Packing firms keep asking us for a machine that takes small wrapped snacks off a belt and lays them in trays. I'd like us to build it: a four-axis delta picker robot, hung in its own guarded cell, about 150 a year. These firms run their lines themselves and pay for every repair. After a knock, their own fitter should have it picking again within 15 minutes with hand tools. The halls are dry and dusty, and things get wiped, not hosed.

What it has to do: 1130 mm working diameter with at least 200 mm of height, 1 kg payload, 100 m/s² at the peak, 150 picks a minute, back to the same spot within 0.2 mm. It turns pieces to any angle at up to 3600 deg/s. The tool screws in by a G1/4 vacuum thread. The first tool lifts four packs in a row, the outer ones 320 mm apart. The infeed belt enters one long side, 100 mm off its middle. It rests on the cell at 875 mm above the floor, its surface is at 955, and its tunnel is 600 wide and reaches 1100 high. A tray line 600 wide runs through the middle of both short ends, all of it below 950. The conveyor firm closes those ends with its own tunnels. The controller cabinet stands beside the cell, with 260 V drives (three of 6 A, 17 A for moments, and a small one). There is 6 bar air.

The cell must pass a 1.6 m door and stay under 2 m long, 2.5 m high and 800 kg. Doors stay shut while it moves (ISO 14119), and guards take someone leaning with 300 N. Build cost should stay under €32,000 without the cabinet. We saw, weld, turn, mill, rout, hob, grind shafts and paint here, and buy castings, forgings, mouldings, extrusions, sheet work, springs, plating, heat treatment and electronics outside.

**Design reasoning**

**What the arms have to swing**

I start with the moving mass. I estimate plate, tool, turning shaft and the lower halves of the rods at 1.6 kg, so 2.6 kg with the payload. At 100 m/s² that is 260 N.

The reach sets the links. I take shoulders 200 mm from the centre, balls 45 mm from the tool axis, arms of 350 and rods of 800. The hardest point is on the rim opposite an arm, 840 below the shoulders. There the distance to bridge is √(720² + 840²) = 1106 mm, against 350 + 800 = 1150. An arm of 300 with the same rods would fall 6 mm short. The arms then get a range from 40° above horizontal to 107° below, and the full circle is available from 590 to 840 down.

At 350 mm, 260 N asks 91 N m of one arm. Rotor, gears and arm come to about 0.35 kg m² at the shoulder, and 286 rad/s² asks another 100 N m. So each shoulder needs about 190 N m for moments.

**Shoulder drives without ground teeth**

The 6 A drives suit a frameless motor of 4.3 N m, 12 N m at its peak. It needs about 16 to 1. One spur stage with an 18-tooth pinion of module 2.5 would need a wheel 720 mm across, so I use two: 21 to 82 teeth at module 2, then 18 to 76 at module 2.5. Together they give 16.5, and 12 × 16.5 = 198 N m, of which I count on 190.

Bought low-backlash reducers would do this too, but three per cell weigh heavily on the cost aim, and so does grinding hardened teeth. I avoid both:
- The first pair is hobbed last, in steel that is already tempered, so no quench warps it. Its 0.1 mm of play is 0.05 mm each way at the elbow.
- The second pair is case-hardened 16MnCr5. Its wheel is split, and three springs of 568 N at 60 mm radius spread the halves with 102 N m against both flanks of the pinion.

The output shaft runs in two opposed 32008 taper roller bearings, with a shim that is changed from outside. An M12 screw draws the arm onto a 1 in 10 cone.

A motor in line with each shoulder would hang in the dust over the belt. I put the motors 220 mm above the shoulders inside a closed bowl, and let flat gear cases hang through its floor. At 450 a year the cases are sand-cast in A356 and machined; a die would not pay. The bowl is one cast-iron piece. It stands still, so its weight costs no speed, and it ties all three gear seats together.

**Stopping a runaway**

Each arm hub has two horns, which meet elastomer buffers half a degree past the range. At the upper stop the worst case is about 0.67 kg m² at 28.3 rad/s. That is 268 J, and the motor adds some 50 J while it pushes on. The buffer takes 330 J in 25 mm, a margin of 12 J that has to be worked out from exact inertias and tested. A spring-applied brake of 4 N m on each shoulder motor holds 66 N m at the arm.

**Arms that survive a knock**

Upper arms are carbon tubes of 60 × 57 bonded to aluminium ends; rods are carbon tubes of 12 × 10. Forked bearings at the elbows would pass a collision into the rods. Instead, cups with acetal rings sit on 16 mm stainless balls, and two springs of 39 N pull each pair of cups on. A sideways knock lets the rod jump off, and the fitter snaps it back by hand. The moving plate is 12 mm 7075-T6.

**Turning the tool**

A servo on the plate would be simplest, but a 60 mm one weighs 1 kg, which asks another 100 × 0.35 = 35 N m of the shoulder. So the servo stays in the bowl. It drives through 32 to 160 teeth: 3000 rpm / 5 = 600 rpm, or 3600 deg/s. A telescopic shaft with two universal joints carries the turn down. It works from 561 to 1003 mm between joints, and the workspace needs 568 to 994. Vacuum enters through a swivel round the spindle, so the tool turns endlessly.

**A cell that passes a 1.6 m door**

The tool bar is 360 long, and its outer cups reach 185 from the axis. To swing it anywhere on the circle, the guards need 2 × (565 + 185) = 1500 inside. With 15 of room and 20 of front guard on each side, the frame is 1570 wide. One of 1460 would pass the door with everything on, but leave only some 1020 across the cell. Over its handles the cell measures 1668, so doors, hinges and lower panel come off for the door, once the panel's hoses and plugs are pulled. That leaves 1587. Lengthwise, 1730 leaves 765 to the rails, and the full circle fits.

The frame is welded S235 tube, 100 × 100 × 6. Taking the posts as pinned at the floor under stiff beams, 260 N sways them 260 × 2050³ / (4 × 3 × 210,000 × 3.3·10⁶) = 0.27 mm. Tube of 80 × 4 would give nearly three times that. A wall of 8 would add about 130 kg and break the mass limit.

Milling a frame of this size after welding is expensive, so its three robot pads stay as welded. Bores of 24 round M16 bolts take up 4 mm of position, shims the height, and spherical washers the tilt.

The mid rails' undersides are at 1015, above the tray line. The infeed rests on two pads on a bolted sill. The notch above it is 690 wide and open up to 1160. A sheet collar closes the 45 mm left at each side of the tunnel and the 60 above it, where a hand could reach the arms, down to a slot of 5.

The windows in front, sides and doors are 6 mm polycarbonate in slotted aluminium profile, sawn to length and screwed. Two tall doors fill the other long side. Guard locks hold them at head and foot, and slotted hinges on 12 mm packers square them up in the welded frame.

**Cables, assembly, service**

Power and signal cables end at sockets under the bowl. Inside, one harness feeds the motors, and screened cables run from the resolvers to a measuring board on a hatch. The hatch comes down on a lanyard with everything plugged in. Two hoses follow one arm and its rods to the plate.

The frame is welded and coated first. Gear units and motors are built on the bench and fitted to the bowl, and the bowl is lowered onto its pads. Arms, telescope, plate and rods follow, then guards and roof. A motor comes out upwards, after the roof's eight screws and the lid's twelve. That is slow, but rare.

**Check**

- Working diameter 1130 mm: met with the 360 mm bar and packs of 50 × 50, whose outer corners reach √(185² + 25²) = 187 from the axis. Larger packs reach further, so the controller takes the excess off the radius: packs of 50 along the bar and 100 across it have 1120, packs of 100 × 100 have 1072. Height: met, 250 mm, of which the upper 172 lie above the infeed belt.
- 100 m/s² with 1 kg: not shown in the middle of the workspace: 91 + 100 = 191 N m use up my 190, without the weight of plate and arm. The full torque must be worked out and tested, and the motors enlarged if need be. Missed at the rim, where the controller must allow less. At a friction of 0.5, the tool needs cups of at least 59 N each: (100 × √(1 + 1 / 0.5²) + 10) / 4 = 58.4. Cups of 40 mm pull 42 N and would limit a 1 kg load to some 70 m/s², so I take 50 mm. They pull 4 × 66 = 264 N, enough for 110 N straight down. Sideways they hold about 127 N, and 254 / √5 = 114 N when the move also climbs. The friction is my guess, and each cup wants 50 mm of flat wrapper, so the real packs must be tried on them. More at the rim would take stronger motors, and likely other drives: will the buyer accept less there?
- 150 picks a minute: to be tested, mainly for motor heat. First I must work out the motors' mean torque, against 4.3 N m, and the time to evacuate the cups.
- 0.2 mm: to be tested, with the frame's sway. Its 0.27 mm at the peak is too much, so its decay must be worked out, and the frame braced if that is slow.
- 3600 deg/s: reached by the empty tool at the servo's rated speed, and to be tested at the upper rim, where the universal joints bend by 45°. Missed with 1 kg on this bar: at the same friction its outer packs, 0.25 kg each at 160 mm, slip beyond about 1610 deg/s, even with cups of 66 N. So I ask the buyer whether a full bar may turn slower.
- Size: met, 1587 wide with doors, hinges and lower panel off, and 1668 over the handles once they are on; 1730 long, 2209 high over the lifting eyes. Mass: about 725 kg by estimate, to be weighed.
- Conveyors: met, with pads at 874.5 (875 asked), 610 up to 1105 for the tunnel (600, 1100) and, under a lock cable, over 800 up to some 980 for the tray line (600, 950). 260 V, 6 bar and G1/4: met by motor windings, ejector and spindle thread.
- 300 N on the guards: I estimate 8 mm of bow over the infeed; to be tested. A locked door gives more: I estimate 7 mm for 200 N on its handle, so 10.5 for 300 N. Flush with the posts, the doors would hang only 5 off the outer cups. The packers make that 17, so 6.5 are left, and 3 at the handle's screw heads. The packs' corners take up to 2 of each. The last 1 rests on my estimate: the bow must be calculated, and the doors stiffened if it is more. Door locking: two guard locks, to be assessed, like the reach through the 85 mm gap under the roof. The short ends are open until the conveyor tunnels are in. Our instructions must require each tunnel, the infeed's too, to be fixed so that it comes off only with tools, and forbid running the cell before all three are in.
- Dust: seals and gaskets close bowl and gears; ball cups, telescope and universal joints run open, so their wear must be tested.
- Running again in 15 minutes: to be tested, with the checks after a hard blow.
- Cost: not costed; to be done before release. Hobbed teeth, the unmachined frame, sawn profiles and sand castings serve it.

Two weak spots remain. A straight thrust along the rods doesn't shed them, so the controller must limit torque there. And a loaded arm at full speed into the lower stop brings ½ × 1.14 × 28.3² = 456 J, more than the buffer takes; the controller has to trip first. In a runaway it may not, so this still needs a separate speed trip or a larger buffer. After any hard blow, studs, keys and buffers need checking and the arm's zero setting again.

For 100 m/s² at the rim, motors, gears and drives would have to be sized anew. The model that follows doesn't have that.

design.py (build123d, millimetres) builds the pieces and their assembly, and ends with product, the parts list, where each made piece names the folder of its shop programs. Its other words: bodies: what moves as one, the first standing still; joins: how the copies of a body hold; joints: a tree, each at 0 in the pose drawn; stops: copies that meet at the end of a range; loops: pins that close a linkage; couples: gears, screws, belts and cables; springs: their two ends; cables: drawn only; order: each copy with the way it comes from, and how far; show: about six seconds of the product at work; yearly: how many are made in a year; spec: the ratings, loads, sizes and flows of such a product; drives: what moves each axis; tools: tool points with their payload; harnesses: wires and cables with their ends, holds and runs, cut to length. Part 1 of 5:

FILE: design.py
"""Four-axis delta picker, 1130 mm working diameter and 1 kg payload, in its welded and guarded cell."""

import functools
import math
from collections import namedtuple

from build123d import *


# ---------------------------------------------------------------- threads, holes and turned sections
G18, G14 = 9.73, 13.16  # ISO 228 G1/8 and G1/4
PITCH = {3: 0.5, 4: 0.7, 5: 0.8, 6: 1, 8: 1.25, 10: 1.5, 12: 1.75, 16: 2, 20: 2.5, 30: 3.5, G18: 0.907, G14: 1.337}
CLEAR = {3: 3.4, 4: 4.5, 5: 5.5, 6: 6.6, 8: 9, 10: 11}
UP, DOWN, EAST, WEST, NORTH, SOUTH = (0, 0, 1), (0, 0, -1), (1, 0, 0), (-1, 0, 0), (0, 1, 0), (0, -1, 0)
STANDING, HANGING = (Align.CENTER, Align.CENTER, Align.MIN), (Align.CENTER, Align.CENTER, Align.MAX)
BOTH = (-1, 1)
Drilling = namedtuple("Drilling", "at way d depth tap pitch tap_depth ream", defaults=(0, 0, 0, 0))
DowelSlot = namedtuple("DowelSlot", "mouth width depth")
DOWEL_FLOAT = 0.3  # each way: the second dowel of a pair stands in a slot that points at the first
EDGE_BREAK = 0.3  # on the sawn and cut edges of pieces that are too large to tumble


def sin(angle):
    return math.sin(math.radians(angle))


def cos(angle):
    return math.cos(math.radians(angle))


def tan(angle):
    return math.tan(math.radians(angle))


def polar(radius, angle):
    return radius * cos(angle), radius * sin(angle)


def circle_of(radius, count, first=0, centre=(0, 0)):
    return [(centre[0] + radius * cos(first + 360 * k / count), centre[1] + radius * sin(first + 360 * k / count)) for k in range(count)]


def corners(x, y):
    return [(i * x, j * y) for i in BOTH for j in BOTH]


def tapped(at, way, size, depth, through=False, pitch=None):
    pitch = pitch or PITCH[size]
    depth += 2 * pitch * through
    return Drilling(at, way, round(size - pitch, 1), depth + 2 * pitch, size, pitch, depth)


def reamed(at, way, size, depth):
    return Drilling(at, way, round(size - 0.2, 1), depth, ream=size)


def dowelled(at, way, size, depth):
    return reamed(at, way, size - 0.02, depth)


def dowel_slot(hole, at, depth):
    """The slot at (x, y) that goes with a reamed hole."""
    centre = Vector(*at, hole.at[2])
    return DowelSlot(Plane(centre, x_dir=centre - Vector(hole.at), z_dir=hole.way), hole.ream, depth)


def stepped(start, *lands, edge=0.5, bore=False):
    """Half section (r, z) of a shaft or bore from its lands (diameter, end). Every free edge has a lead-in."""
    sign, points = -1 if bore else 1, []
    for k, (d, end) in enumerate(lands):
        rise = [edge * 2 if not 0 <= n < len(lands) else sign * (d - lands[n][0]) / 2 for n in (k - 1, k + 1)]
        low, high = (max(min(edge, h / 2, (end - start) / 3), 0) for h in rise)
        points += [(d / 2 - sign * low, start)] * (low > 0) + [(d / 2, start + low), (d / 2, end - high)] + [(d / 2 - sign * high, end)] * (high > 0)
        start = end
    return points


# ---------------------------------------------------------------- axes
ARM_HEADINGS = (90, 210, 330)
ARM_ANGLES = (5, 58, 39)
ARM_RANGE = (-40, 107)  # for 1130 across from 590 to 840 under the shoulders, and 967 across down to 890
TOOL_HEADING = -45  # of the tool bar, from the line of the spindle's dowels
SHOULDER_Z, SHOULDER_R = 1825, 200
ARM_LENGTH, ROD_LENGTH, ROD_SPACING, PLATE_R = 350, 800, 100, 45

# ---------------------------------------------------------------- frame
FRAME_X, FRAME_Y, FRAME_H = 785, 865, 2100  # half length, half width, height
TUBE, TUBE_CORNER = 100, 10
TUBE_WALL = 6
POST_X, POST_Y = FRAME_X - TUBE / 2, FRAME_Y - TUBE / 2
OPEN_X, OPEN_Y, OPEN_Z = FRAME_X - TUBE, FRAME_Y - TUBE, FRAME_H - TUBE
BEAM_Z, MID_RAIL_Z, LOW_RAIL_Z = FRAME_H - TUBE / 2, 1065, 70
FOOT_T, CAP_T = 19.05, 31.75
POST_LENGTH = FRAME_H - FOOT_T - CAP_T
POST_Z = FOOT_T + POST_LENGTH / 2
CARRIER_R = 500
DIAGONAL_ENDS = (-(OPEN_X - CARRIER_R * cos(30)) / sin(30), (OPEN_Y - CARRIER_R * sin(30)) / cos(30))
DIAGONAL_MITRES = (60, -30)
PAD_REACH, PAD_W, PAD_T, MOUNT_R = 68, 160, 25.4, 410
# The pads stay as welded: the ears' bores take up 4 of their place, shims 3 of their height, and spherical washers 3 degrees of their tilt
EAR_BORE, MOUNT_SHIM = 24, (17, 36, 3)
BALL_WASHER, CONE_WASHER, WASHER_BALL_R, WASHER_PAIR_H = (17, 30), (19, 44, 7), 22, 10  # DIN 6319 C and G for M16
SILL_TOP, SILL_PLAY = 865, 2
SILL_Z = SILL_TOP - TUBE / 2
WELD_BUSH = (20, 15)  # welded flush into the posts for the sill's bolts
SILL_PLATE, SILL_PLATE_T, SILL_BOLT_Z = (160, 100), 6.35, (780, 840)
BELT_PAD, BELT_PAD_T, BELT_PAD_Y, BELT_PAD_SCREWS = (80, 200), 9.53, (335, -165), (-75, 75)
BELT_PAD_X = -POST_X + 10
TAB_W, TAB_T, TAB_LONG, TAB_SHORT = 30, 6.35, 25, 18
EYE_HEADINGS = (-15, -45, 80, 0)

# ---------------------------------------------------------------- guards
PANE_T, PANE_LAP, PANE_CORNER = 6, 8, 18
ROOF_GAP, ROOF_X, ROOF_Y, ROOF_NOTCH = 85, 760, 840, 75
STANDOFF_D, STANDOFF_X, ROOF_BAR_Y, ROOF_BAR = 25, 340, 500, (25, 15)
SLOT_W, SLOT_DEPTH, SKIN, PORT_D = 6.6, 9, 2, 5  # guard profile
PANE_DROP = SLOT_DEPTH - PANE_LAP  # a pane stands on the floor of its lowest slot
BAR, FRONT_BAR, FRONT_DEPTH = 30, 40, 20
WINDOW_Y, WINDOW_X = 797, OPEN_X - TAB_SHORT  # centres of the stiles
WINDOW_Z, WINDOW_H, WINDOW_TABS = (MID_RAIL_Z + TUBE / 2 + OPEN_Z) / 2, 879, (-300, 300)
WINDOW_RAIL = 2 * WINDOW_X - BAR
DOOR_OUT, HINGE_PACKER = 12, (25, 70)  # packers under the post leaves: 300 N bow a locked door by 10.5, and the outer cups pass 17 off it
DOOR_X, DOOR_Z, DOOR_H, DOOR_STILES = FRAME_X + DOOR_OUT - BAR / 2, 1060, 1872, (17, 747)
DOOR_Y, DOOR_RAIL = sum(DOOR_STILES) / 2, DOOR_STILES[1] - DOOR_STILES[0] - BAR
DOOR_RAILS = (-(DOOR_H - BAR) / 2, 0, (DOOR_H - BAR) / 2)
HINGE_HOLE, HINGE_PITCH, HINGE_T, HINGE_LEVELS = 16.5, 48, 8, (-868, 0, 868)
HINGE_LEAF, HINGE_SINK = (28, 70), 3.5
HINGE_FLOAT, TONGUE_FLOAT = 3, 4  # each way, in slots: a door is set square in the welded frame, then its tongues to the locks
HINGE_Y = DOOR_STILES[1] + HINGE_HOLE
HANDLE_Z, HANDLE_SPAN = 1020, 160
CATCH_Y, STRIKE_T, CATCH_DEPTH, CATCH_SCREWS = 62, 5, 24, (-20, 20)
CATCH_X = DOOR_X - BAR / 2 - STRIKE_T - CATCH_DEPTH / 2
INTERLOCK, INTERLOCK_X = (56, 62, 54), 719  # one under the beam, one on the sill: 200 N on the handle bow a locked door by 7
TONGUE_W, TONGUE_T, TONGUE_REACH = 14, 3, 40
LAP, LAP_T, LAP_Y, LAP_Z, LAP_SCREWS = (85, 40), 6, 10, 1976, (-14, 14)  # the plate over both meeting stiles
TONGUE_LEVELS = (LAP_Z, 2 * DOOR_Z - LAP_Z)
FRONT_X, FRONT_Y, FRONT_SPLIT, FRONT_MEET, FRONT_NOTCH = -FRAME_X + FRONT_DEPTH / 2, OPEN_Y - TAB_LONG, 100, 22, 365
FRONT_LOW, FRONT_MID, FRONT_TOP = 898, 1180, OPEN_Z - TAB_LONG
FRONT_TABS, TAB_INSET = (-400, 400), 40  # on the outer stile; from the inner ends of head and bottom bar
NOTCH_SCREWS = {3: [33], 4: [-94, 94]}  # along the notch's head and stile, for the infeed's collar
COLLAR, COLLAR_OPENING, COLLAR_LOW = (760, 335), (610, 245), 860  # the tunnel is 600 wide and reaches 1100: 5 stay free round it
COLLAR_SCREWS = [(FRONT_SPLIT + j * FRONT_NOTCH, (FRONT_LOW + FRONT_MID) / 2 + z) for j in BOTH for z in NOTCH_SCREWS[4]] + [(FRONT_SPLIT + j * ((FRONT_MEET + FRONT_NOTCH) / 2 + z), FRONT_MID) for j in BOTH for z in NOTCH_SCREWS[3]]
BLOCK_SINK, BLOCK_FLOOR = 12.1, 6  # for the heads of the corner screws
CHAMBER, CHAMBER_X, TENON_L, TENON_PLAY = (4, FRONT_DEPTH - 2 * SKIN), 7, 8, 0.1  # two tenons of a corner block key each bar's end against twisting
LEAF_DOWEL = (12, 55)  # two, in the counterbores that face each other, tie the front leaves: 300 N over the notch bend them in by 8
PANEL_T, PANEL_Y, PANEL_LOW, PANEL_TOP = 1.9, 805, 60, 855
PANEL_POST_SCREWS = [(j * 790, z) for j in BOTH for z in (200, 690)]
PANEL_SILL_SCREWS = [*[(y, SILL_TOP - 80) for y in (-620, 0, 620)], (690, SILL_Z)]
PANEL_RAIL_SCREWS = [(y, 88) for y in (-620, 620)]
PANEL_SCREWS = PANEL_POST_SCREWS + PANEL_SILL_SCREWS + PANEL_RAIL_SCREWS
SELECTOR_AT, BLANK_AT, CONTROL_HOLE, LEGEND_RISE = (-392, 700), (-563, 700), 22.3, 50  # IEC 60947-5-1 holes
PULL_AT, PULL_SPAN = (216, 152), 96
SERVICE_UNITS = [(-620, 470), (-320, 345), (-390, 550)]  # regulator, valve and junction box, behind the panel
STRAP, STRAP_T, STRAP_SCREWS = (112, 25), 5, [(-48, 0), (48, 0)]
SADDLE_H = 9  # cable tie saddle
POST_SADDLES = [(x, z) for x in (-735, -710) for z in (1020, 1420, 1820)]  # on the near post: hose, then interlock cable
CARRIER_SADDLES = [(-535, -500), (-250, -500), (-535, -530), (-100, -530), (200, -530), (575, -530)]
BEAM_SADDLES = [(705, -370), (705, -170)]
RAIL_SADDLES = (-625, -435, -70, 240, 605)  # the lower lock's cable: along x under the near mid rail,
DOOR_POST_SADDLES, SILL_SADDLES = (910, 680, 450, 220), (-640, -410, -180)  # down the door post and along the door sill
CABLE_CLAMP, CABLE_CLAMP_AT = (53, 30, 27), (-290, -25)  # on a diagonal carrier, for the controller's two cables

# ---------------------------------------------------------------- base, about the centre of the shoulder plane, x along arm 1
DRAFT = 1.5
BASE_R, BASE_WALL, BASE_EDGE = 368, 10, 6
SEAT_Z, FLOOR_Z, FLOOR_T, BOSS_TOP, RIM_Z = 136, 140, 10, 156, 305
RIM_R, RIM_T, EAR_W, EAR_SEAT_R = 385, 14, 56, 376
MOUNT_Z = FRAME_H - SHOULDER_Z
PAD_Z = MOUNT_Z - WASHER_PAIR_H - MOUNT_SHIM[2]
THIRDS = (0, 120, 240)
CASE_HOLE, CASE_HOLE_Y, APRON_Y = (208, 109), 93.5, 92
APRON, APRON_T, APRON_GASKET_T, APRON_LIFT = (222, 146), 1.21, 3, 2  # closes the floor round a gear case, on sponge squeezed by a third
APRON_EAR, APRON_EAR_AT, APRON_NOTCH_D, APRON_NOTCH_AT = (20, 24), (113, -38), (112, 107), (101, -106)  # beside the scallop: the sheet clears it, the sponge lies against it
APRON_GAP = (27, 20)  # the sheet is open where scallop and gear case all but meet
APRON_SPACER_D, APRON_SCREWS = 7, [*[(x, -66) for x in (-98, -60)], (57, -65), *[(x, 66) for x in (-98, 0, 98)], APRON_EAR_AT]
SCALLOP_R, SCALLOP_SIDES, SCALLOP_WALL = 33, (-56, 33), 6  # over the arm and its hoses, with the upper buffer pressed home
SCALLOP_ROOF = [(0, 0), (285, 0), (335, 17.5), (370, 17.5)]  # along the arm, and how far it drops there: it follows the elbow's cone, under the rim
HATCH_HEADING, HATCH_R, HATCH_HOLE, HATCH, HATCH_T = 67, 268, (90, 150), (124, 184), 3.04
HATCH_SCREWS = corners(52, 82)
HATCH_GASKET_T, HATCH_GAP = 2, 1.7  # free and squeezed
TURN_HEADING = -30  # where the rotation motor stands
LID_T, LID_RISE, LID_FLAT_R, LID_CONE_R, LID_GASKET_T, LID_SPACER_T = 2.28, 26, 310, 355, 3, 2
LID_Z = RIM_Z + LID_SPACER_T  # the sponge gasket is squeezed by a third
LID_SCREWS = circle_of(374, 12, 15)

# ---------------------------------------------------------------- main gear: x outward, y up, z = 0 on the case's front face
ARM_OFFSET = 42  # from the front face to the arm's middle
Gear = namedtuple("Gear", "module teeth low high backlash")
# First stage: both gears are finish-hobbed in steel that is tempered beforehand (pinion 320 HB, wheel 260 HB), instead of hardened and ground
# Their 0.1 of backlash is 0.05 each way at the elbow; bores from one set-up fix the centres. At 100 m/s2 the flanks carry 440 MPa, at the motor's peak 610, of the 700 that this steel bears (ISO 6336-5).
MOTOR_PINION, FIRST_WHEEL = Gear(2, 21, -46, -28, 0.05), Gear(2, 82, -43, -31, 0.05)
# Second stage: the hardened teeth aren't ground, so springs spread the two halves of the wheel against both flanks of the pinion
# The keyed half is the wider one: it alone stops the motor when the arm strikes a buffer.
SECOND_PINION, OUTPUT_WHEEL, SPLIT_WHEEL = Gear(2.5, 18, -77, -48, 0.08), Gear(2.5, 76, -76, -59, 0.08), Gear(2.5, 76, -59, -49, 0.08)
SPREAD = math.degrees(2 * (SECOND_PINION.backlash + SPLIT_WHEEL.backlash) / SPLIT_WHEEL.module / SPLIT_WHEEL.teeth)  # between the two halves
WHEEL_SPRING_R, WHEEL_SPRING_D, WHEEL_SPRING_FREE, WHEEL_SPRING_FITTED = 60, 16, 38, 30  # 3 x 568 N give 102 N m, more than reaches the arm at 100 m/s2
SPLIT_HUB, SPLIT_COLLAR, SPRING_POCKET_W, SPRING_POCKET_R = 60, 70, 22, 3.175
MID_Y = OUTPUT_WHEEL.module * (OUTPUT_WHEEL.teeth + SECOND_PINION.teeth) / 2
MOTOR_Y = MID_Y + FIRST_WHEEL.module * (FIRST_WHEEL.teeth + MOTOR_PINION.teeth) / 2
CASE_ROUNDS = ((0, 115), (MID_Y, 103), (MOTOR_Y, 86))  # centre and radius at the rim
CASE_DEPTH, CASE_WALL, CASE_FLOOR, CASE_BOSS, CASE_EDGE, CAST_STOCK = 80, 14, 12, 26, 10, 3
COVER_T, COVER_H = 12, 22  # it lies metal to metal on flange sealant
COVER_Z = -CASE_DEPTH
COVER_ISLAND = ((0, 54), (MID_Y, 29))
COVER_SCREWS = [polar(108, -90), *[(i * x, y) for i in BOTH for x, y in (polar(108, -45), (108, 0), (101.5, 70), (93.5, 140), (80, 222))], (-34, 292), (34, 292)]
COVER_DOWELS, JACKING_THREADS = [polar(108, -22), (-85.3, 192)], [polar(108, -33), (-88, 175)]
COVER_SEAT, PLUG_SEAT, PLUG_BOSS = 6, 14, 16  # spot faces and the plugs' bosses
OIL_PLUGS = [(0, -84), (-72, 70)]
BEARING_CAP_D, BEARING_CAP_T, BEARING_CAP_SCREWS = 96, 5, circle_of(41.5, 4, 45)  # over the output shaft's shim
LUG_X, LUG_Y, LUG_FRONT = (113, 137), (116, SEAT_Z), -27
LUG_BOLT_X, LUG_BOLT_Z, LUG_DOWEL_Z = 125, (-38, -70), -54
SHAFT_CONE, HUB_CONE = ([((39.4 - z / 10) / 2, z - origin) for z in span] for origin, span in ((0, (2, 43)), (ARM_OFFSET, (4.5, 46))))  # 1 in 10
SHAFT_END = 44  # an M12 screw draws the hub on with 50 kN: the cone holds 650 N m; a key clocks it, and takes the rest of a blow on a buffer
OUTPUT_SHAFT = [*stepped(-95, (40.02, -76), (44.03, -48), (SPLIT_COLLAR, -44.5), (52, -30), (40.02, 2), edge=1)[:-1], *SHAFT_CONE, (SHAFT_CONE[1][0] - 1, SHAFT_END)]
PINION_SHAFT = stepped(-94, (20.01, -80), (26, SECOND_PINION.low), (50, -48), (26.03, -26), (20.01, -12))
Key = namedtuple("Key", "shaft w h length sunk z")  # DIN 6885 A
OUTPUT_KEY, MID_KEY, HUB_KEY = Key(44, 12, 8, 22, 5, -62), Key(26, 8, 7, 16, 4, -37), Key(37, 10, 8, 36, 5, 23)
PINION_KEY, ROTOR_KEY, BRAKE_KEY = Key(16, 5, 5, 12, 3, -36.5), Key(22, 6, 6, 14, 3.5, 30.5), Key(14, 5, 5, 12, 3, 87)
SHIM_T = 0.5  # DIN 988; the output shaft's is picked for 0.03 of preload, and changed from outside
MID_WAVE, MOTOR_WAVE = (39.2, 46.6, 0.6, 2.2), (33.2, 39.6, 0.5, 1.9)  # wave washers behind the sliding outer rings: bore, outside, sheet, fitted height

# ---------------------------------------------------------------- main motor, about its own axis
MOTOR_D, FLANGE_D, FLANGE_T, MOTOR_PILOT = 132, 168, 12, 70
SEAL_TRACK, MOTOR_SEATS = 19, (20.01, 17.01, 16.03)  # the track is hardened and ground, and the 6204 passes over it; seats of the 6204, the 6203 and the pinion
MOTOR_BOLTS = circle_of(75, 4, 45)
TIE_SCREWS = circle_of(61.75, 4, 22.5)
BRAKE_SCREWS = circle_of(36, 3, 270)
LEAD_HOLE = (0, 48)
STATOR_D, STATOR_BORE, ROTOR_BORE, STATOR_Z, STACK = 115, 87, 72, 25, 25
SHIELD_Z, SHIELD_T, BRAKE_Z, BRAKE_L, RESOLVER_Z = 64, 10, 78, 36.3, 118
RESOLVER_D, RESOLVER_L, HOLDER_Z, HOLDER_PILOT, HOLDER_SLOT = 37, 16, 76, 89, 12.7
RESOLVER_END = RESOLVER_Z + RESOLVER_L
HOLDER_END = RESOLVER_END - 0.2  # three washers clamp the resolver's stator, once it is turned to zero
HOLDER_SCREWS, HOLDER_SLOTS, RESOLVER_CLAMPS = circle_of(49, 4, 45), circle_of(49, 2, 90), circle_of(21.5, 3, 90)
CAP_Z, CAP_FLANGE, CAP_END, CAP_END_T = SHIELD_Z + SHIELD_T, 10, 158, 6
POWER_SOCKET_AT, RESOLVER_SOCKET_AT = (-26, 26), (30, 22)
Socket = namedtuple("Socket", "barrel flange screws pins")  # square flanges: the sockets go in straight, with their leads soldered on
POWER_SOCKET, RESOLVER_SOCKET, SOCKET_FLANGE_T = Socket(17, 26, corners(9.9, 9.9), 7), Socket(12, 20, corners(7, 7), 8), 3
MOTOR_SHAFT = stepped(-45.5, (MOTOR_SEATS[2], -28), (SEAL_TRACK, 1), (MOTOR_SEATS[0], 15), (26, 21), (22.05, 40), (21, 61), (MOTOR_SEATS[1], 73), (13.99, RESOLVER_Z), (9.5, RESOLVER_END))
ROTOR_HUB = stepped(21, (ROTOR_BORE + 3, STATOR_Z - 2), (ROTOR_BORE - 0.08, 39)), stepped(21, (ROTOR_KEY.shaft, 39), bore=True)
ROTOR_LIGHTENING = [Drilling((*at, 39), DOWN, 18, 19) for at in circle_of(24.5, 6, 30)]
MOTOR_FLANGE = stepped(-9, (MOTOR_PILOT - 0.03, 0), (FLANGE_D, FLANGE_T), (111.42, 15)), stepped(-9, (24, -7), (35, 1), (47.01, 15), bore=True)
FLANGE_GROOVE = (66.8, -6, -3.35)  # root diameter, from, to
MOTOR_TUBE = stepped(FLANGE_T, (MOTOR_D, SHIELD_Z)), stepped(FLANGE_T, (111.5, STATOR_Z), (STATOR_D + 0.05, SHIELD_Z), bore=True)
MOTOR_SHIELD = (stepped(61, (STATOR_D, SHIELD_Z), (MOTOR_D, CAP_Z), (107.95, HOLDER_Z), (HOLDER_PILOT - 0.08, BRAKE_Z)),
                stepped(61, (40.01, 73 + MOTOR_WAVE[3]), (28, BRAKE_Z), bore=True))
MOTOR_CAP = stepped(CAP_Z, (MOTOR_D, CAP_Z + CAP_FLANGE), (114, CAP_END), edge=1), [(54.5, CAP_Z), (54, CAP_Z + 0.5), (54, CAP_END - CAP_END_T), (0, CAP_END - CAP_END_T)]
RESOLVER_HOLDER = stepped(HOLDER_Z, (107, RESOLVER_Z), (52, HOLDER_END)), stepped(HOLDER_Z, (HOLDER_PILOT, 115), (32, RESOLVER_Z), (RESOLVER_D + 0.02, HOLDER_END), bore=True)

# ---------------------------------------------------------------- arms and rods
ARM_D, ARM_BORE, ARM_TUBE = 60, 57, (58, 283)
ARM_SADDLES = (130, 265)  # for the hoses on the third arm
GLUE_GAP = 0.2  # on diameter; arms and rods cure in fixtures that hold their ends in line and at length
ARM_PINS = (72, 272)  # they clock hub and elbow to the tube
# End stops: two horns of the hub meet two buffers on a block of the gear case. The upper one is the datum for the turn count
BUFFER_D, BUFFER_END, BUFFER_L, BUFFER_FOOT, BUFFER_STROKE, BUFFER_BULGE = 62, 43, 54, 8, 25, 78
BUFFER_LEVER, BUFFER_Z, OVERTRAVEL = 90, BUFFER_BULGE / 2 + 1, 0.5
HORN_FACES, HORN_LENGTH, HORN_TIP, HORN_KNEE, HORN_TOP, HORN_FILLET = (8, -8), 116, 10, 49, 20, 9  # the upper and the lower horn's face lie so far behind the axis
STOP_X, STOP_Y, STOP_H, STOP_SINK = -HORN_FACES[0] - BUFFER_L, HORN_FACES[1] + BUFFER_L, 62, (17, 29)
STOP_OUTLINE = [(STOP_X, STOP_Y), (STOP_X, 116), (-102, 116), (-115, STOP_Y)]
STOP_STEP, STOP_STEP_R = (-77, BUFFER_LEVER, 45), 6.35  # inner corner of the step that passes the turn gearbox
STOP_SCREWS, STOP_DOWELS = [(x, BUFFER_LEVER + j * 15) for x in (-72.5, -91) for j in BOTH], [(-73, 57), (-91, BUFFER_LEVER)]
SCALLOP_ANGLE = OVERTRAVEL - ARM_RANGE[0] + math.degrees(math.atan(BUFFER_STROKE / BUFFER_LEVER))
HUB_R, HUB_LOW, HUB_HIGH, HUB_FLOOR, HUB_POCKET, HUB_NECK = 32, -38, 32, 4, 50, 54
HUB_WASHER = (13, 45, 8)
HUB_SPIGOT = [(ARM_D / 2, ARM_TUBE[0]), *stepped(HUB_NECK, (ARM_D, ARM_TUBE[0]), (ARM_BORE - GLUE_GAP, 110))[-3:]], [(0, 50), (26, 50), (26, 109.5), (26.5, 110)]
ELBOW = ([(27.9, -92), (28.4, -91.5), (28.4, -67), (30, -67), (30, -66), (13, -16), (13, 8), (9, 12)],
         [(26.5, -92), (26, -91.5), (26, -64), (12, -23), (0, -23)])  # z = 0 on the ball line
CROSS_BAR_D, STUD_REACH, BALL_D, NECK_D, COLLAR_D, COLLAR_H, STUD_FLATS, STUD_THREAD = 17, 16, 16, 7, 11, 4, 9, 10
NECK_ROOT = 1  # the radius between a stud's neck and its collar
BAR_HALF = ROD_SPACING / 2 - STUD_REACH
BAR_COLLAR, BAR_SEAT = 20, 9  # the bar is pressed home against a spot face
BAR_END_D, BAR_TAPER = 14, (14, 26)  # from where to where it tapers to its ends, which the sockets swing past
ROD_D, ROD_BORE = 12, 10
SOCKET_R, SOCKET_CONE, SOCKET_LENGTH, SOCKET_SPIGOT, SOCKET_STEP, SOCKET_STEP_R = 12.5, 38, 56, 20, 24, 2.286
RING_D, RING_FROM, RING_TO, RING_RELIEF = 19, 0.3, 6, 13
RING_PRESS, BALL_PLAY = 0.08, 0.04  # on diameter; the ring is drawn free, and its seat closes by the press fit
SPRING_AT, SPRING_OFFSET, SPRING_PIN, BUSH_D = 50, 7, (3, 20), 5
SPRING_BUSH = stepped(6, (BUSH_D, 7.7), (8, 10), edge=0.2), [(SPRING_PIN[0] / 2, z) for z in (6, 10)]

# ---------------------------------------------------------------- moving plate, swivel and tool, z = 0 in the plane of the balls
PLATE_T, PLATE_HUB_R, PLATE_WEB, PLATE_FILLET, SWIVEL_D = 12, 24, 18, 10, 30
SWIVEL_SCREWS = circle_of(19.5, 3)
# In swivel and turn gear only the lower inner ring is tight (k5), and is pressed on first. The upper one slides on and is bonded; the outer rings slide in H7
TIGHT_SEAT, SLIDING_SEAT, END_PLAY = 15.005, 14.98, 0.05
SWIVEL = stepped(-34, (SWIVEL_D, -10), (48, -6), (SWIVEL_D - 0.03, 6)), stepped(-34, (24.01, END_PLAY - 29), (20, -28), (15.2, 0), (20, 1), (24.01, 6), bore=True)
SWIVEL_GROOVES = [(17.6, -26.5, -24.5), (17.6, -15.5, -13.5)]  # the O-rings lie in the housing, so that they pass neither bearing nor port
PORT_Z, PORT_FLAT, PORT_HEADINGS = -20, 13.5, (150, 210)
SPINDLE = stepped(-54, (SWIVEL_D, -36), (17.5, -34), (TIGHT_SEAT, -29), (SLIDING_SEAT, 6), (11.98, 18))
TOOL_DOWELS, FLANGE_SEAL = circle_of(11.5, 2), (17, 1.15)  # the dowels drive the tool; recess for an O-ring
SPINDLE_WAIST = [(8, PORT_Z - 4.6), (6.5, PORT_Z - 2), (6.5, PORT_Z + 2), (8, PORT_Z + 4.6)]  # the vacuum ring; its flanks of 30 degrees pass the lower O-ring
FLANGE_Z = SPINDLE[0][1]
TOOL_BAR, TOOL_LENGTH, TOOL_BORE, CUPS_AT = (24, 18), 360, 8, (-160, -55, 55, 160)
TOOL_Z = FLANGE_Z - TOOL_BAR[1] / 2
STUD_END = 12  # ISO 1179 G1/4
STEM_SEAL_T, STEM_FLATS = 2, (19, 7)  # the stem is a hollow bolt; its head across the flats, and high
STEM_Z = FLANGE_Z - TOOL_BAR[1] - STEM_SEAL_T
TOOL_STEM = stepped(STEM_Z - STEM_FLATS[1], (22, STEM_Z), (G14, FLANGE_Z + STUD_END), edge=1)

# ---------------------------------------------------------------- axis 4
FORK_D, FORK_HUB, FORK_ROOT, FORK_LENGTH, TUBE_FORK_LENGTH, FORK_GAP, FORK_PIN_Z = 34, 24, 18, 31, 23, 17, 25.5
FORK_EAR, FORK_TIP_R, FORK_FILLET = 13, 6, 3.048
CROSS, CROSS_T, CROSS_PIN, CROSS_SPAN, CROSS_PLAY = 16, 10, 4, 32, 0.06  # the ends of its pins bear on the floors of the needle cups
NEEDLE_CUP, NEEDLE_WALL = 8, 0.5  # BK0408, across and long
SHAFT_FORK = stepped(-FORK_EAR / 2, (FORK_D, 21.5), (FORK_HUB, 30), (17.5, FORK_LENGTH)), stepped(-FORK_EAR / 2, (12, FORK_LENGTH), bore=True)
TUBE_FORK = stepped(-FORK_EAR / 2, (FORK_D, TUBE_FORK_LENGTH), (12.75, TUBE_FORK_LENGTH + 18))
UPPER_CROSS_Z, LOWER_CROSS_Z = 15, PLATE_T / 2 + FORK_LENGTH
SLIDE_D, SLIDE_BORE, RIB_W, RIB_R, SLIDE_LENGTH, SLIDE_OFFSET = 16, 13, 5, 16, 512, 22
SLIDE_PLAY = (0.6, 0.06, 0.1)  # a block clears the raw round, and runs on the milled, hard-anodised flanks and tips of the ribs
RIB_STOCK, RIB_FOOT = 0.4, math.sqrt(SLIDE_D ** 2 - RIB_W ** 2) / 2
BLOCK_T, BLOCK_W, BLOCK_AT, BLOCK_SLIT = 32, 45, (2.5, SLIDE_OFFSET / 2), 3.175  # the rated 3 N m put 0.24 MPa on the flanks
SLIT_SCREW_X, SLIT_SCREW_Z, TUBE_PIN_Z = 20, (8, 24), 8  # two screws across the slit close it on the rib's flanks
SLIDE_BUFFER, SLIDE_BUFFER_T, BUFFER_GRIP = (38, 23), 3, 0.6
TURN_PINION, TURN_WHEEL = Gear(0.8, 32, 110, 122, 0.025), Gear(0.8, 160, 113, 121, 0.025)
MESH_PLAY = 0.3  # of the servo's pilot in its seat; the backlash is read at the turn shaft while it is set
TURN_CENTRES = TURN_WHEEL.module * (TURN_WHEEL.teeth + TURN_PINION.teeth) / 2
TURN_BOX_Z, TURN_BOX_R, TURN_BOX_W, TURN_NOSE, TURN_POCKET, TURN_ROOF, TURN_FLANGE_Z = 102, 80, 148, 82, 133, 128, 96
TURN_BOLTS = [polar(73, a) for a in (60, 150, 210, 300)]
TURN_MOTOR_SCREWS = circle_of(35, 4, 45, (TURN_CENTRES, 0))
TURN_HOUSING = (stepped(52, (42, TURN_FLANGE_Z), (2 * TURN_BOX_R, TURN_BOX_Z), (TURN_POCKET - 0.08, 107)), stepped(52, (32.01, 69 + END_PLAY), (27, 98), (32.01, 107), bore=True))
TURN_SHAFT = stepped(34, (11.98, UPPER_CROSS_Z + FORK_LENGTH), (20, 60), (TIGHT_SEAT, 69), (SLIDING_SEAT, 107), (12.02, 120.5))
TURN_KEY, SERVO_KEY = Key(12, 4, 4, 10, 2.5, 113.8), Key(14, 5, 5, 20, 3, 119)  # the 60 mm servo frame has a shaft of 14 x 30
TURN_PINION_BORE = SERVO_KEY.shaft + 0.03  # it slides over the key and is bonded: the servo's bearings bear no pressing

# ---------------------------------------------------------------- on the three hatches: x outward, z = 0 on the inner face
BOARD, BOARD_T, BOARD_LIFT, BOARD_Y = (80, 104), 1.6, 20, 18
BOARD_HOLES = corners(35, 47)
BATTERY_Y, BATTERY_SCREWS = -55, (-36, 36)
LANYARD_AT, LANYARD_EYE = [(-36, -41), (-71, -8)], 12  # on the board's hatch and on the floor: unscrewed, the hatch hangs 110 lower on a rope, its cables still slack
POWER_INLET_AT, SIGNAL_INLET_AT, BUTTON_AT, EARTH_AT = (0, -40), (0, 15), (0, 55), (-34, -66)
POWER_INLET_SCREWS, SIGNAL_INLET_SCREWS = corners(20, 20), corners(12, 12)
EJECTOR_AT, EJECTOR_SCREWS = (0, -45), (-32, 32)
UNION_HOLES = [(x, 62) for x in (33, 11, -11, -33)]  # supply, vacuum, blow-off, exhaust
BASE_EARTH_AT, BASE_BOND_AT, FRAME_BOND_AT, LUG_T = (225, 185), (-280, -175), (175, -470), 1  # inside the base, under it, under the cross carrier
FLOOR_POST_H = 40
FLOOR_POSTS = [polar(r, a + third) for r, a in ((135, 65), (175, 75)) for third in THIRDS]  # two high for the power harness, then one high for the signals


# ---------------------------------------------------------------- features shared by the pieces
def half_section(outside, inside=()):
    """Sketch on the XZ plane of a turned piece; a bore that ends on the axis is blind."""
    inside = list(inside)
    if not inside or inside[0][1] > outside[0][1]:
        inside.insert(0, (0, outside[0][1]))
    if inside[-1][1] < outside[-1][1]:
        inside.append((0, outside[-1][1]))
    with BuildSketch(Plane.XZ) as section:
        Polygon(*outside, *inside[::-1], align=None)
    return section.sketch


def round_bar(d, low, high, at=((0, 0),), mode=Mode.ADD):
    with Locations(*[(x, y, low) for x, y in at]):
        Cylinder(d / 2, high - low, align=STANDING, mode=mode)


def round_hole(d, low, high, at=((0, 0),)):
    round_bar(d, low, high, at, Mode.SUBTRACT)


def hexagon(flats, z=0):
    with BuildSketch(Plane.XY.offset(z)) as outline:
        RegularPolygon(flats / 2, 6, major_radius=False)
    return outline.sketch


def rounded_rectangle(size, radius, plane=Plane.XY):
    with BuildSketch(plane) as outline:
        RectangleRounded(*size, radius)
    return outline.sketch


def drill(holes):
    tools = []
    for hole in holes:
        r, mouth = (hole.ream or hole.d) / 2, (hole.tap or hole.ream or hole.d) / 2
        thread = [(mouth, hole.tap_depth), (r, hole.tap_depth)] if hole.tap else []
        outline = [(0, 0), (mouth, 0), *thread, (r, hole.depth), (0, hole.depth + 0.3 * hole.d)]
        tool = Solid.revolve(Face(Wire.make_polygon([(x, 0, z) for x, z in outline])), 360, Axis.Z)
        tools.append(Plane(hole.at, z_dir=hole.way).location * tool)
    add(tools, mode=Mode.SUBTRACT)


def slots(plane, centres, width, play, rotation=0):
    with BuildSketch(plane) as outline:
        with Locations(*centres):
            SlotCenterToCenter(2 * play, width, rotation=rotation)
    return outline.sketch


def cut_dowel_slots(*dowel_slots):
    for slot in dowel_slots:
        extrude(slots(slot.mouth, [(0, 0)], slot.width, DOWEL_FLOAT), slot.depth, mode=Mode.SUBTRACT)


def groove(root, low, high):
    revolve(half_section([(root, low), (root, high)], [(root / 2, low), (root / 2, high)]), Axis.Z, mode=Mode.SUBTRACT)


def spanner_flats(across, length, z):
    with Locations(*[(i * (across / 2 + 3), 0, z) for i in BOTH]):
        Box(6, across, length, mode=Mode.SUBTRACT)


def key_outline(key):
    with BuildSketch(Plane.YZ.offset(key.shaft / 2 - key.sunk)) as outline:
        with Locations((0, key.z)):
            SlotOverall(key.length, key.w, rotation=90)
    return outline.sketch


def keyway_top(key):
    return key.shaft / 2 - key.sunk + key.h + 0.3


def hub_keyway(key):
    with Locations((0, 0, key.z)):
        Box(keyway_top(key), key.w, 4 * key.length, align=(Align.MIN, Align.CENTER, Align.CENTER), mode=Mode.SUBTRACT)


def tip_d(gear):
    return gear.module * (gear.teeth + 2)


def cut_teeth(gear):
    """Involute teeth of 20 degrees, with a gap on +x."""
    pitch_r = gear.module * gear.teeth / 2
    base_r, root_r, out_r = pitch_r * cos(20), pitch_r - 1.25 * gear.module, pitch_r + 1.2 * gear.module
    involute = lambda r: math.degrees(math.tan(math.acos(base_r / r)) - math.acos(base_r / r))
    half_gap = lambda r: 90 / gear.teeth + math.degrees(gear.backlash / 2 / pitch_r) + involute(r) - involute(pitch_r)
    start_r = max(base_r, root_r + 0.35 * gear.module)
    flank = [polar(r, half_gap(r)) for r in (start_r + (out_r - start_r) * k / 4 for k in range(5))]
    foot = polar(root_r, half_gap(start_r) - math.degrees(0.1 * gear.module / root_r))
    other = [(x, -y) for x, y in flank]
    with BuildSketch() as gap:
        with BuildLine():
            Spline(*flank)
            Line(flank[-1], other[-1])
            Spline(*other)
            Polyline(other[0], (foot[0], -foot[1]), foot, flank[0])
        make_face()
    tool = Solid.extrude(Pos(0, 0, gear.low) * gap.face(), (0, 0, gear.high - gear.low))
    add([Rot(0, 0, 360 * k / gear.teeth) * tool for k in range(gear.teeth)], mode=Mode.SUBTRACT)


# ---------------------------------------------------------------- frame: every tube but the diagonal carrier lies as in the cell, about its own middle
def box_tube(plane, length, holes):
    with BuildPart() as tube:
        with BuildSketch(plane):
            RectangleRounded(TUBE, TUBE, TUBE_CORNER)
            RectangleRounded(TUBE - 2 * TUBE_WALL, TUBE - 2 * TUBE_WALL, TUBE_CORNER - TUBE_WALL, mode=Mode.SUBTRACT)
        extrude(amount=length / 2, both=True)
        chamfer([edge for cut in tube.faces().filter_by(plane) for edge in cut.edges()], EDGE_BREAK)
        drill(holes)
    return tube.part


def wall_thread(at, way, size):
    return tapped(at, way, size, TUBE_WALL, through=True)


def front_post_holes(side):
    return [*[wall_thread((-TUBE / 2, y - side * POST_Y, z - POST_Z), EAST, 6) for y, z in PANEL_POST_SCREWS if y * side > 0],
            *[Drilling((-TUBE / 2, 0, z - POST_Z), EAST, WELD_BUSH[0], TUBE_WALL + 1) for z in SILL_BOLT_Z]]


VENT = [Drilling((0, 0, -TUBE / 2), UP, 6, TUBE_WALL + 2)]  # lets the air out in welding
SIDE_VENT = [Drilling((0, TUBE / 2, 0), SOUTH, 6, TUBE_WALL + 2)]
NEAR_POST_HOLES = front_post_holes(-1) + [wall_thread((x + POST_X, TUBE / 2, z - POST_Z), SOUTH, 4) for x, z in POST_SADDLES]
FAR_POST_HOLES = front_post_holes(1)
MID_RAIL_HOLES = VENT + [wall_thread((x, 0, -TUBE / 2), UP, 4) for x in RAIL_SADDLES]
DIAGONAL_HOLES = SIDE_VENT + [wall_thread((*CABLE_CLAMP_AT, TUBE / 2), DOWN, 6)]
DOOR_POST_HOLES = [*[wall_thread((TUBE / 2, HINGE_Y + HINGE_HOLE - POST_Y, z + j * HINGE_PITCH / 2), WEST, 6) for z in HINGE_LEVELS for j in BOTH],
                   *[wall_thread((0, -TUBE / 2, POST_Z - z), NORTH, 4) for z in DOOR_POST_SADDLES]]
SIDE_BEAM_HOLES = [wall_thread((i * STANDOFF_X, 0, TUBE / 2), DOWN, 6) for i in BOTH]
FRONT_BEAM_HOLES = [wall_thread((0, j * ROOF_BAR_Y, TUBE / 2), DOWN, 6) for j in BOTH]
DOOR_BEAM_HOLES = [*FRONT_BEAM_HOLES, *[wall_thread((CATCH_X - POST_X, j * CATCH_Y + y, -TUBE / 2), UP, 5) for j in BOTH for y in CATCH_SCREWS],
                   *[wall_thread((INTERLOCK_X - POST_X, y, -TUBE / 2), UP, 5) for y in CATCH_SCREWS],
                   *[wall_thread((x - POST_X, y, -TUBE / 2), UP, 4) for x, y in BEAM_SADDLES]]
PANEL_RAIL_HOLES = [wall_thread((-TUBE / 2, y, z - LOW_RAIL_Z), EAST, 6) for y, z in PANEL_RAIL_SCREWS]
DOOR_SILL_HOLES = [*[wall_thread((CATCH_X - POST_X, j * CATCH_Y + y, TUBE / 2), DOWN, 5) for j in BOTH for y in CATCH_SCREWS],
                   *[wall_thread((INTERLOCK_X - POST_X, y, TUBE / 2), DOWN, 5) for y in CATCH_SCREWS],
                   *[wall_thread((-TUBE / 2, y, 0), EAST, 4) for y in SILL_SADDLES]]
CROSS_CARRIER_HOLES = [wall_thread((x, y + CARRIER_R, -TUBE / 2), UP, size) for size, points in ((4, CARRIER_SADDLES), (5, [FRAME_BOND_AT])) for x, y in points]
SILL_HOLES = [*[wall_thread((-TUBE / 2, y, z - SILL_Z), EAST, 6) for y, z in PANEL_SILL_SCREWS],
              *[wall_thread((BELT_PAD_X + POST_X, y + dy, TUBE / 2), DOWN, 6) for y in BELT_PAD_Y for dy in BELT_PAD_SCREWS]]
CAP_HOLES = [tapped((0, 0, CAP_T), DOWN, 30, CAP_T, through=True)]  # DIN 580 M30
FOOT_HOLES = [tapped((0, 0, FOOT_T), DOWN, 16, FOOT_T, through=True)]  # for a levelling screw
PAD_HOLES = [tapped((MOUNT_R, 0, PAD_T), DOWN, 16, PAD_T, through=True)]
TAB_HOLES = [Drilling((0, 0, TAB_T), DOWN, 9, TAB_T + 1)]  # wide, for the frame's tolerance
WELD_BUSH_HOLES = [tapped((0, 0, 0), UP, 10, WELD_BUSH[1], through=True)]
BELT_PAD_HOLES = [Drilling((0, y, BELT_PAD_T), DOWN, CLEAR[6], BELT_PAD_T + 1) for y in BELT_PAD_SCREWS]


def make_near_post():
    return box_tube(Plane.XY, POST_LENGTH, NEAR_POST_HOLES)


def make_far_post():
    return box_tube(Plane.XY, POST_LENGTH, FAR_POST_HOLES)


def make_door_post():
    return box_tube(Plane.XY, POST_LENGTH, DOOR_POST_HOLES)


def make_side_beam():
    return box_tube(Plane.YZ, 2 * OPEN_X, SIDE_BEAM_HOLES)


def make_mid_rail():
    return box_tube(Plane.YZ, 2 * OPEN_X, MID_RAIL_HOLES)


def make_cross_carrier():
    return box_tube(Plane.YZ, 2 * OPEN_X, CROSS_CARRIER_HOLES)


def make_front_beam():
    return box_tube(Plane.XZ, 2 * OPEN_Y, FRONT_BEAM_HOLES)


def make_door_beam():
    return box_tube(Plane.XZ, 2 * OPEN_Y, DOOR_BEAM_HOLES)


def make_panel_rail():
    return box_tube(Plane.XZ, 2 * OPEN_Y, PANEL_RAIL_HOLES)


def make_door_sill():
    return box_tube(Plane.XZ, 2 * OPEN_Y, DOOR_SILL_HOLES)


def make_sill():
    return box_tube(Plane.XZ, 2 * (OPEN_Y - SILL_PLAY), SILL_HOLES)


def make_diagonal_carrier():
    (low, high), (first, last) = DIAGONAL_ENDS, DIAGONAL_MITRES
    with BuildPart() as carrier:
        add(box_tube(Plane.YZ, 2 * OPEN_Y, DIAGONAL_HOLES))
        with BuildSketch():
            Polygon((low - TUBE * tan(first), -TUBE), (high - TUBE * tan(last), -TUBE), (high + TUBE * tan(last), TUBE), (low + TUBE * tan(first), TUBE), align=None)
        extrude(amount=TUBE, both=True, mode=Mode.INTERSECT)
    return carrier.part

def make_post_cap():
    with BuildPart() as cap:
        extrude(rounded_rectangle((TUBE, TUBE), TUBE_CORNER), CAP_T)
        drill(CAP_HOLES)
    return cap.part


def make_post_foot():
    with BuildPart() as foot:
        extrude(rounded_rectangle((TUBE, TUBE), TUBE_CORNER), FOOT_T)
        drill(FOOT_HOLES)
    return foot.part


def make_robot_pad():
    root = CARRIER_R - TUBE / 2
    with BuildPart() as pad:
        with BuildSketch() as outline:
            Polygon((root, -PAD_W / 2), (root, PAD_W / 2), (root - PAD_REACH, PAD_W / 4), (root - PAD_REACH, -PAD_W / 4), align=None)
            fillet(outline.vertices().group_by(Axis.X)[0], 10)
        extrude(amount=PAD_T)
        drill(PAD_HOLES)
    return pad.part


def guard_tab(reach):
    with BuildPart() as tab:
        with BuildSketch():
            with Locations(((reach - TAB_SHORT) / 2, 0)):
                Rectangle(reach + TAB_SHORT, TAB_W)
        extrude(amount=TAB_T)
        drill(TAB_HOLES)
    return tab.part


def make_window_tab():
    return guard_tab(TAB_LONG)


def make_sill_tab():
    return guard_tab(FRONT_LOW - SILL_TOP)


def make_weld_bush():
    with BuildPart() as bush:
        round_bar(WELD_BUSH[0], 0, WELD_BUSH[1])
        drill(WELD_BUSH_HOLES)
    return bush.part


def make_sill_plate():
    """x = 0 on the post's middle, +x toward the sill; y = 0 at the sill's top."""
    with BuildPart() as plate:
        with BuildSketch():
            with Locations(((SILL_PLATE[0] - TUBE) / 2, -SILL_PLATE[1] / 2)):
                RectangleRounded(*SILL_PLATE, 4)
            with Locations(*[(0, z - SILL_TOP) for z in SILL_BOLT_Z]):
                SlotOverall(CLEAR[10] + SILL_PLAY, CLEAR[10], mode=Mode.SUBTRACT)
        extrude(amount=SILL_PLATE_T)
    return plate.part


def make_conveyor_pad():
    with BuildPart() as pad:
        extrude(rounded_rectangle(BELT_PAD, 4), BELT_PAD_T)
        drill(BELT_PAD_HOLES)
    return pad.part


STRAP_HOLES = [tapped((*at, 0), DOWN, 4, STRAP_T, through=True) for at in STRAP_SCREWS]


def make_panel_strap():
    with BuildPart() as strap:
        Box(*STRAP, STRAP_T, align=HANGING)
        drill(STRAP_HOLES)
    return strap.part


def lower_panel_blank():
    """Flat: x is the cell's y, y the height."""
    with BuildPart() as panel:
        with BuildSketch() as outline:
            with Locations((0, (PANEL_LOW + PANEL_TOP) / 2)):
                Rectangle(2 * PANEL_Y, PANEL_TOP - PANEL_LOW)
            with Locations(*[(j * FRAME_Y, SILL_TOP) for j in BOTH]):
                Rectangle(2 * SILL_PLATE[0] + 4, 2 * SILL_PLATE[1] + 4, mode=Mode.SUBTRACT)
            fillet(outline.vertices(), 3)
        extrude(amount=PANEL_T)
        round_hole(8, 0, PANEL_T, PANEL_SCREWS)
        round_hole(CONTROL_HOLE, 0, PANEL_T, [SELECTOR_AT, BLANK_AT])
        round_hole(CLEAR[5], 0, PANEL_T, [(PULL_AT[0] + j * PULL_SPAN / 2, PULL_AT[1]) for j in BOTH])
    return panel.part


def make_infeed_collar():
    """Flat, as the lower panel; it closes the notch round the infeed's tunnel."""
    with BuildPart() as collar:
        with BuildSketch() as outline:
            with Locations((FRONT_SPLIT, COLLAR_LOW)):
                Rectangle(*COLLAR, align=(Align.CENTER, Align.MIN))
                Rectangle(*COLLAR_OPENING, align=(Align.CENTER, Align.MIN), mode=Mode.SUBTRACT)
            fillet(outline.vertices(), 3)
        extrude(amount=PANEL_T)
        round_hole(8, 0, PANEL_T, COLLAR_SCREWS)
        chamfer([edge for side in collar.faces().filter_by(Plane.XY) for edge in side.outer_wire().edges()], EDGE_BREAK)
    return collar.part


def make_lower_panel():
    with BuildPart() as panel:
        add(lower_panel_blank())
        chamfer([edge for side in panel.faces().filter_by(Plane.XY) for edge in side.outer_wire().edges()], EDGE_BREAK)
    return panel.part


# ---------------------------------------------------------------- roof
LONG_STANDOFFS, SHORT_STANDOFFS = corners(STANDOFF_X, POST_Y), corners(POST_X, ROOF_BAR_Y)
ROOF_BAR_HOLES = [Drilling((i * POST_X, 0, ROOF_BAR[1] / 2), DOWN, CLEAR[8], ROOF_BAR[1] + 1) for i in BOTH]
ROOF_BAR_LENGTH = 2 * POST_X + 30


def standoff_section(height):
    return stepped(0, (STANDOFF_D, height), edge=0.9)


def standoff_threads(height):
    return [tapped((0, 0, 0), UP, 6, 14), tapped((0, 0, height), DOWN, 8, 20)]


def standoff(height):
    with BuildPart() as post:
        revolve(half_section(standoff_section(height)), Axis.Z)
        drill(standoff_threads(height))
    return post.part


def make_long_standoff():
    return standoff(ROOF_GAP)


def make_short_standoff():
    return standoff(ROOF_GAP - ROOF_BAR[1])


def make_roof_bar():
    with BuildPart() as bar:
        Box(ROOF_BAR_LENGTH, *ROOF_BAR)
        drill(ROOF_BAR_HOLES)
    return bar.part


def make_roof():
    with BuildPart() as roof:
        with BuildSketch() as outline:
            Rectangle(2 * ROOF_X, 2 * ROOF_Y)
            with Locations(*corners(FRAME_X, FRAME_Y)):
                RectangleRounded(TUBE + 2 * ROOF_NOTCH, TUBE + 2 * ROOF_NOTCH, 50, mode=Mode.SUBTRACT)
            fillet([v for v in outline.vertices() if abs(v.X) > ROOF_X - 1 or abs(v.Y) > ROOF_Y - 1], 30)
        extrude(amount=PANE_T)
        round_hole(10, 0, PANE_T, LONG_STANDOFFS + SHORT_STANDOFFS)
    return roof.part


# ---------------------------------------------------------------- windows and doors: bars run along z, their slots face x
def guard_section(width, depth):
    floor = width / 2 - SLOT_DEPTH
    with BuildSketch() as section:
        RectangleRounded(width, depth, 2)
        with Locations(*[(i * (floor + (SLOT_DEPTH - SKIN) / 2), 0) for i in BOTH]):
            Rectangle(SLOT_DEPTH - SKIN, depth - 2 * SKIN, mode=Mode.SUBTRACT)
        with Locations(*[(i * width / 2, 0) for i in BOTH]):
            Rectangle(4 * SKIN, SLOT_W, mode=Mode.SUBTRACT)
        Circle(PORT_D / 2, mode=Mode.SUBTRACT)
        if width > depth:  # the square profile keeps a solid web for the threads of hinges and strikes
            with Locations(*[(i * CHAMBER_X, 0) for i in BOTH]):
                Rectangle(*CHAMBER, mode=Mode.SUBTRACT)
    return section.sketch


GuardBar = namedtuple("GuardBar", "width depth length holes")


def guard_bar(bar):
    with BuildPart() as profile:
        extrude(guard_section(bar.width, bar.depth), bar.length / 2, both=True)
        drill(bar.holes)
    return profile.part


def end_threads(length):
    return [tapped((0, 0, k * length / 2), (0, 0, -k), 6, 18) for k in BOTH]


def face_holes(depth, levels):
    return [Drilling((0, -depth / 2, z), NORTH, CLEAR[6], depth + 1) for z in levels]


def tab_threads(depth, levels):
    """Blind, so that a window comes off only from inside the cell."""
    return [tapped((0, depth / 2, z), SOUTH, 6, depth / 2 + 4) for z in levels]


def face_threads(levels, size=6):
    return [tapped((0, -BAR / 2, z), NORTH, size, BAR, through=True) for z in levels]


def joint_holes(levels):
    """The screw's head passes the lips on +x and bears on the slot's floor."""
    return [Drilling((BAR / 2, 0, z), WEST, d, depth) for z in levels for d, depth in ((11, SKIN + 1), (CLEAR[6], BAR + 1))]


def leaf_corners(side):
    """Centres (y, z) of a front leaf's corner blocks, from the bottom of its outer stile upward and round."""
    outer, inner, notch = side * FRONT_Y, FRONT_SPLIT + side * FRONT_MEET, FRONT_SPLIT + side * FRONT_NOTCH
    return [(outer, FRONT_LOW), (outer, FRONT_TOP), (inner, FRONT_TOP), (inner, FRONT_MID), (notch, FRONT_MID), (notch, FRONT_LOW)]


def front_length(side, k):
    return math.dist(leaf_corners(side)[k], leaf_corners(side)[(k + 1) % 6]) - FRONT_BAR


def front_tabs(side, k):
    near_end = front_length(side, k) / 2 - TAB_INSET
    return {0: FRONT_TABS, 1: [near_end], 5: [-near_end]}.get(k, [])


def front_bar(side, k):
    length, outside = front_length(side, k), [tapped((0, -FRONT_DEPTH / 2, z), NORTH, 6, 14) for z in NOTCH_SCREWS.get(k, [])]
    return GuardBar(FRONT_BAR, FRONT_DEPTH, length, end_threads(length) + tab_threads(FRONT_DEPTH, front_tabs(side, k)) + outside)


WINDOW_RAILS = [k * (WINDOW_H - BAR) / 2 for k in BOTH]
TONGUE_THREADS = face_threads([level - DOOR_Z + z for level in TONGUE_LEVELS for z in LAP_SCREWS], 5)
BARS = {
    "window stile": GuardBar(BAR, BAR, WINDOW_H, joint_holes(WINDOW_RAILS) + tab_threads(BAR, WINDOW_TABS)),
    "window rail": GuardBar(BAR, BAR, WINDOW_RAIL, end_threads(WINDOW_RAIL)),
    "hinge stile": GuardBar(BAR, BAR, DOOR_H, joint_holes(DOOR_RAILS) + face_threads([POST_Z - DOOR_Z + z + j * HINGE_PITCH / 2 for z in HINGE_LEVELS for j in BOTH])),
    "meeting stile": GuardBar(BAR, BAR, DOOR_H, joint_holes(DOOR_RAILS) + TONGUE_THREADS),
    "handle stile": GuardBar(BAR, BAR, DOOR_H, joint_holes(DOOR_RAILS) + TONGUE_THREADS + face_holes(BAR, [HANDLE_Z - DOOR_Z + k * HANDLE_SPAN / 2 for k in BOTH])),
    "door rail": GuardBar(BAR, BAR, DOOR_RAIL, end_threads(DOOR_RAIL) + face_threads([CATCH_Y - DOOR_Y])),
    "door crossbar": GuardBar(BAR, BAR, DOOR_RAIL, end_threads(DOOR_RAIL)),
    "outer stile": front_bar(1, 0),
    "short head": front_bar(1, 1),
    "long head": front_bar(-1, 1),
    "inner stile": front_bar(1, 2),
    "notch head": front_bar(1, 3),
    "notch stile": front_bar(1, 4),
    "short bottom bar": front_bar(1, 5),
    "long bottom bar": front_bar(-1, 5),
}


def make_window_stile():
    return guard_bar(BARS["window stile"])


def make_window_rail():
    return guard_bar(BARS["window rail"])


def make_hinge_stile():
    return guard_bar(BARS["hinge stile"])


def make_meeting_stile():
    return guard_bar(BARS["meeting stile"])


def make_handle_stile():
    return guard_bar(BARS["handle stile"])


def make_door_rail():
    return guard_bar(BARS["door rail"])


def make_door_crossbar():
    return guard_bar(BARS["door crossbar"])


def make_outer_stile():
    return guard_bar(BARS["outer stile"])


def make_short_head():
    return guard_bar(BARS["short head"])


def make_long_head():
    return guard_bar(BARS["long head"])


def make_inner_stile():
    return guard_bar(BARS["inner stile"])


def make_notch_head():
    return guard_bar(BARS["notch head"])


def make_notch_stile():
    return guard_bar(BARS["notch stile"])


def make_short_bottom_bar():
    return guard_bar(BARS["short bottom bar"])


def make_long_bottom_bar():
    return guard_bar(BARS["long bottom bar"])


def make_corner_block():
    """Its two bars leave along +x and +y."""
    with BuildPart() as block:
        Box(FRONT_BAR, FRONT_BAR, FRONT_DEPTH)
        with Locations(*[Rot(0, 0, turn) * Pos((FRONT_BAR + TENON_L) / 2, j * CHAMBER_X) for turn in (0, 90) for j in BOTH]):
            Box(TENON_L, CHAMBER[0] - TENON_PLAY, CHAMBER[1] - TENON_PLAY)
        with Locations(*[Plane(Vector(way) * FRONT_BAR / 2, z_dir=way) for way in (WEST, SOUTH)]):
            CounterBoreHole(CLEAR[6] / 2, BLOCK_SINK / 2, FRONT_BAR - BLOCK_FLOOR)
    return block.part


LAP_HOLES = [Drilling((DOOR_STILES[0] - LAP_Y, z, LAP_T), DOWN, CLEAR[5], LAP_T + 1) for z in LAP_SCREWS]


def make_lap_plate():
    with BuildPart() as plate:
        Box(*LAP, LAP_T, align=STANDING)
        drill(LAP_HOLES)
    return plate.part


HINGE_PACKER_HOLES = [Drilling((0, k * HINGE_PITCH / 2, DOOR_OUT), DOWN, CLEAR[6], DOOR_OUT + 1) for k in BOTH]


def make_hinge_packer():
    with BuildPart() as packer:
        Box(*HINGE_PACKER, DOOR_OUT, align=STANDING)
        drill(HINGE_PACKER_HOLES)
    return packer.part


def pane(width, height):
    """For an opening of that size; the corners clear the joints."""
    with BuildPart() as sheet:
        with BuildSketch() as outline:
            Rectangle(width + 2 * PANE_LAP, height + 2 * PANE_LAP)
            chamfer(outline.vertices(), PANE_LAP)
        extrude(amount=PANE_T / 2, both=True)
    return sheet.part


def make_window_pane():
    return pane(WINDOW_RAIL, WINDOW_H - 2 * BAR)


def make_door_pane():
    return pane(DOOR_RAIL, DOOR_RAILS[2] - BAR)
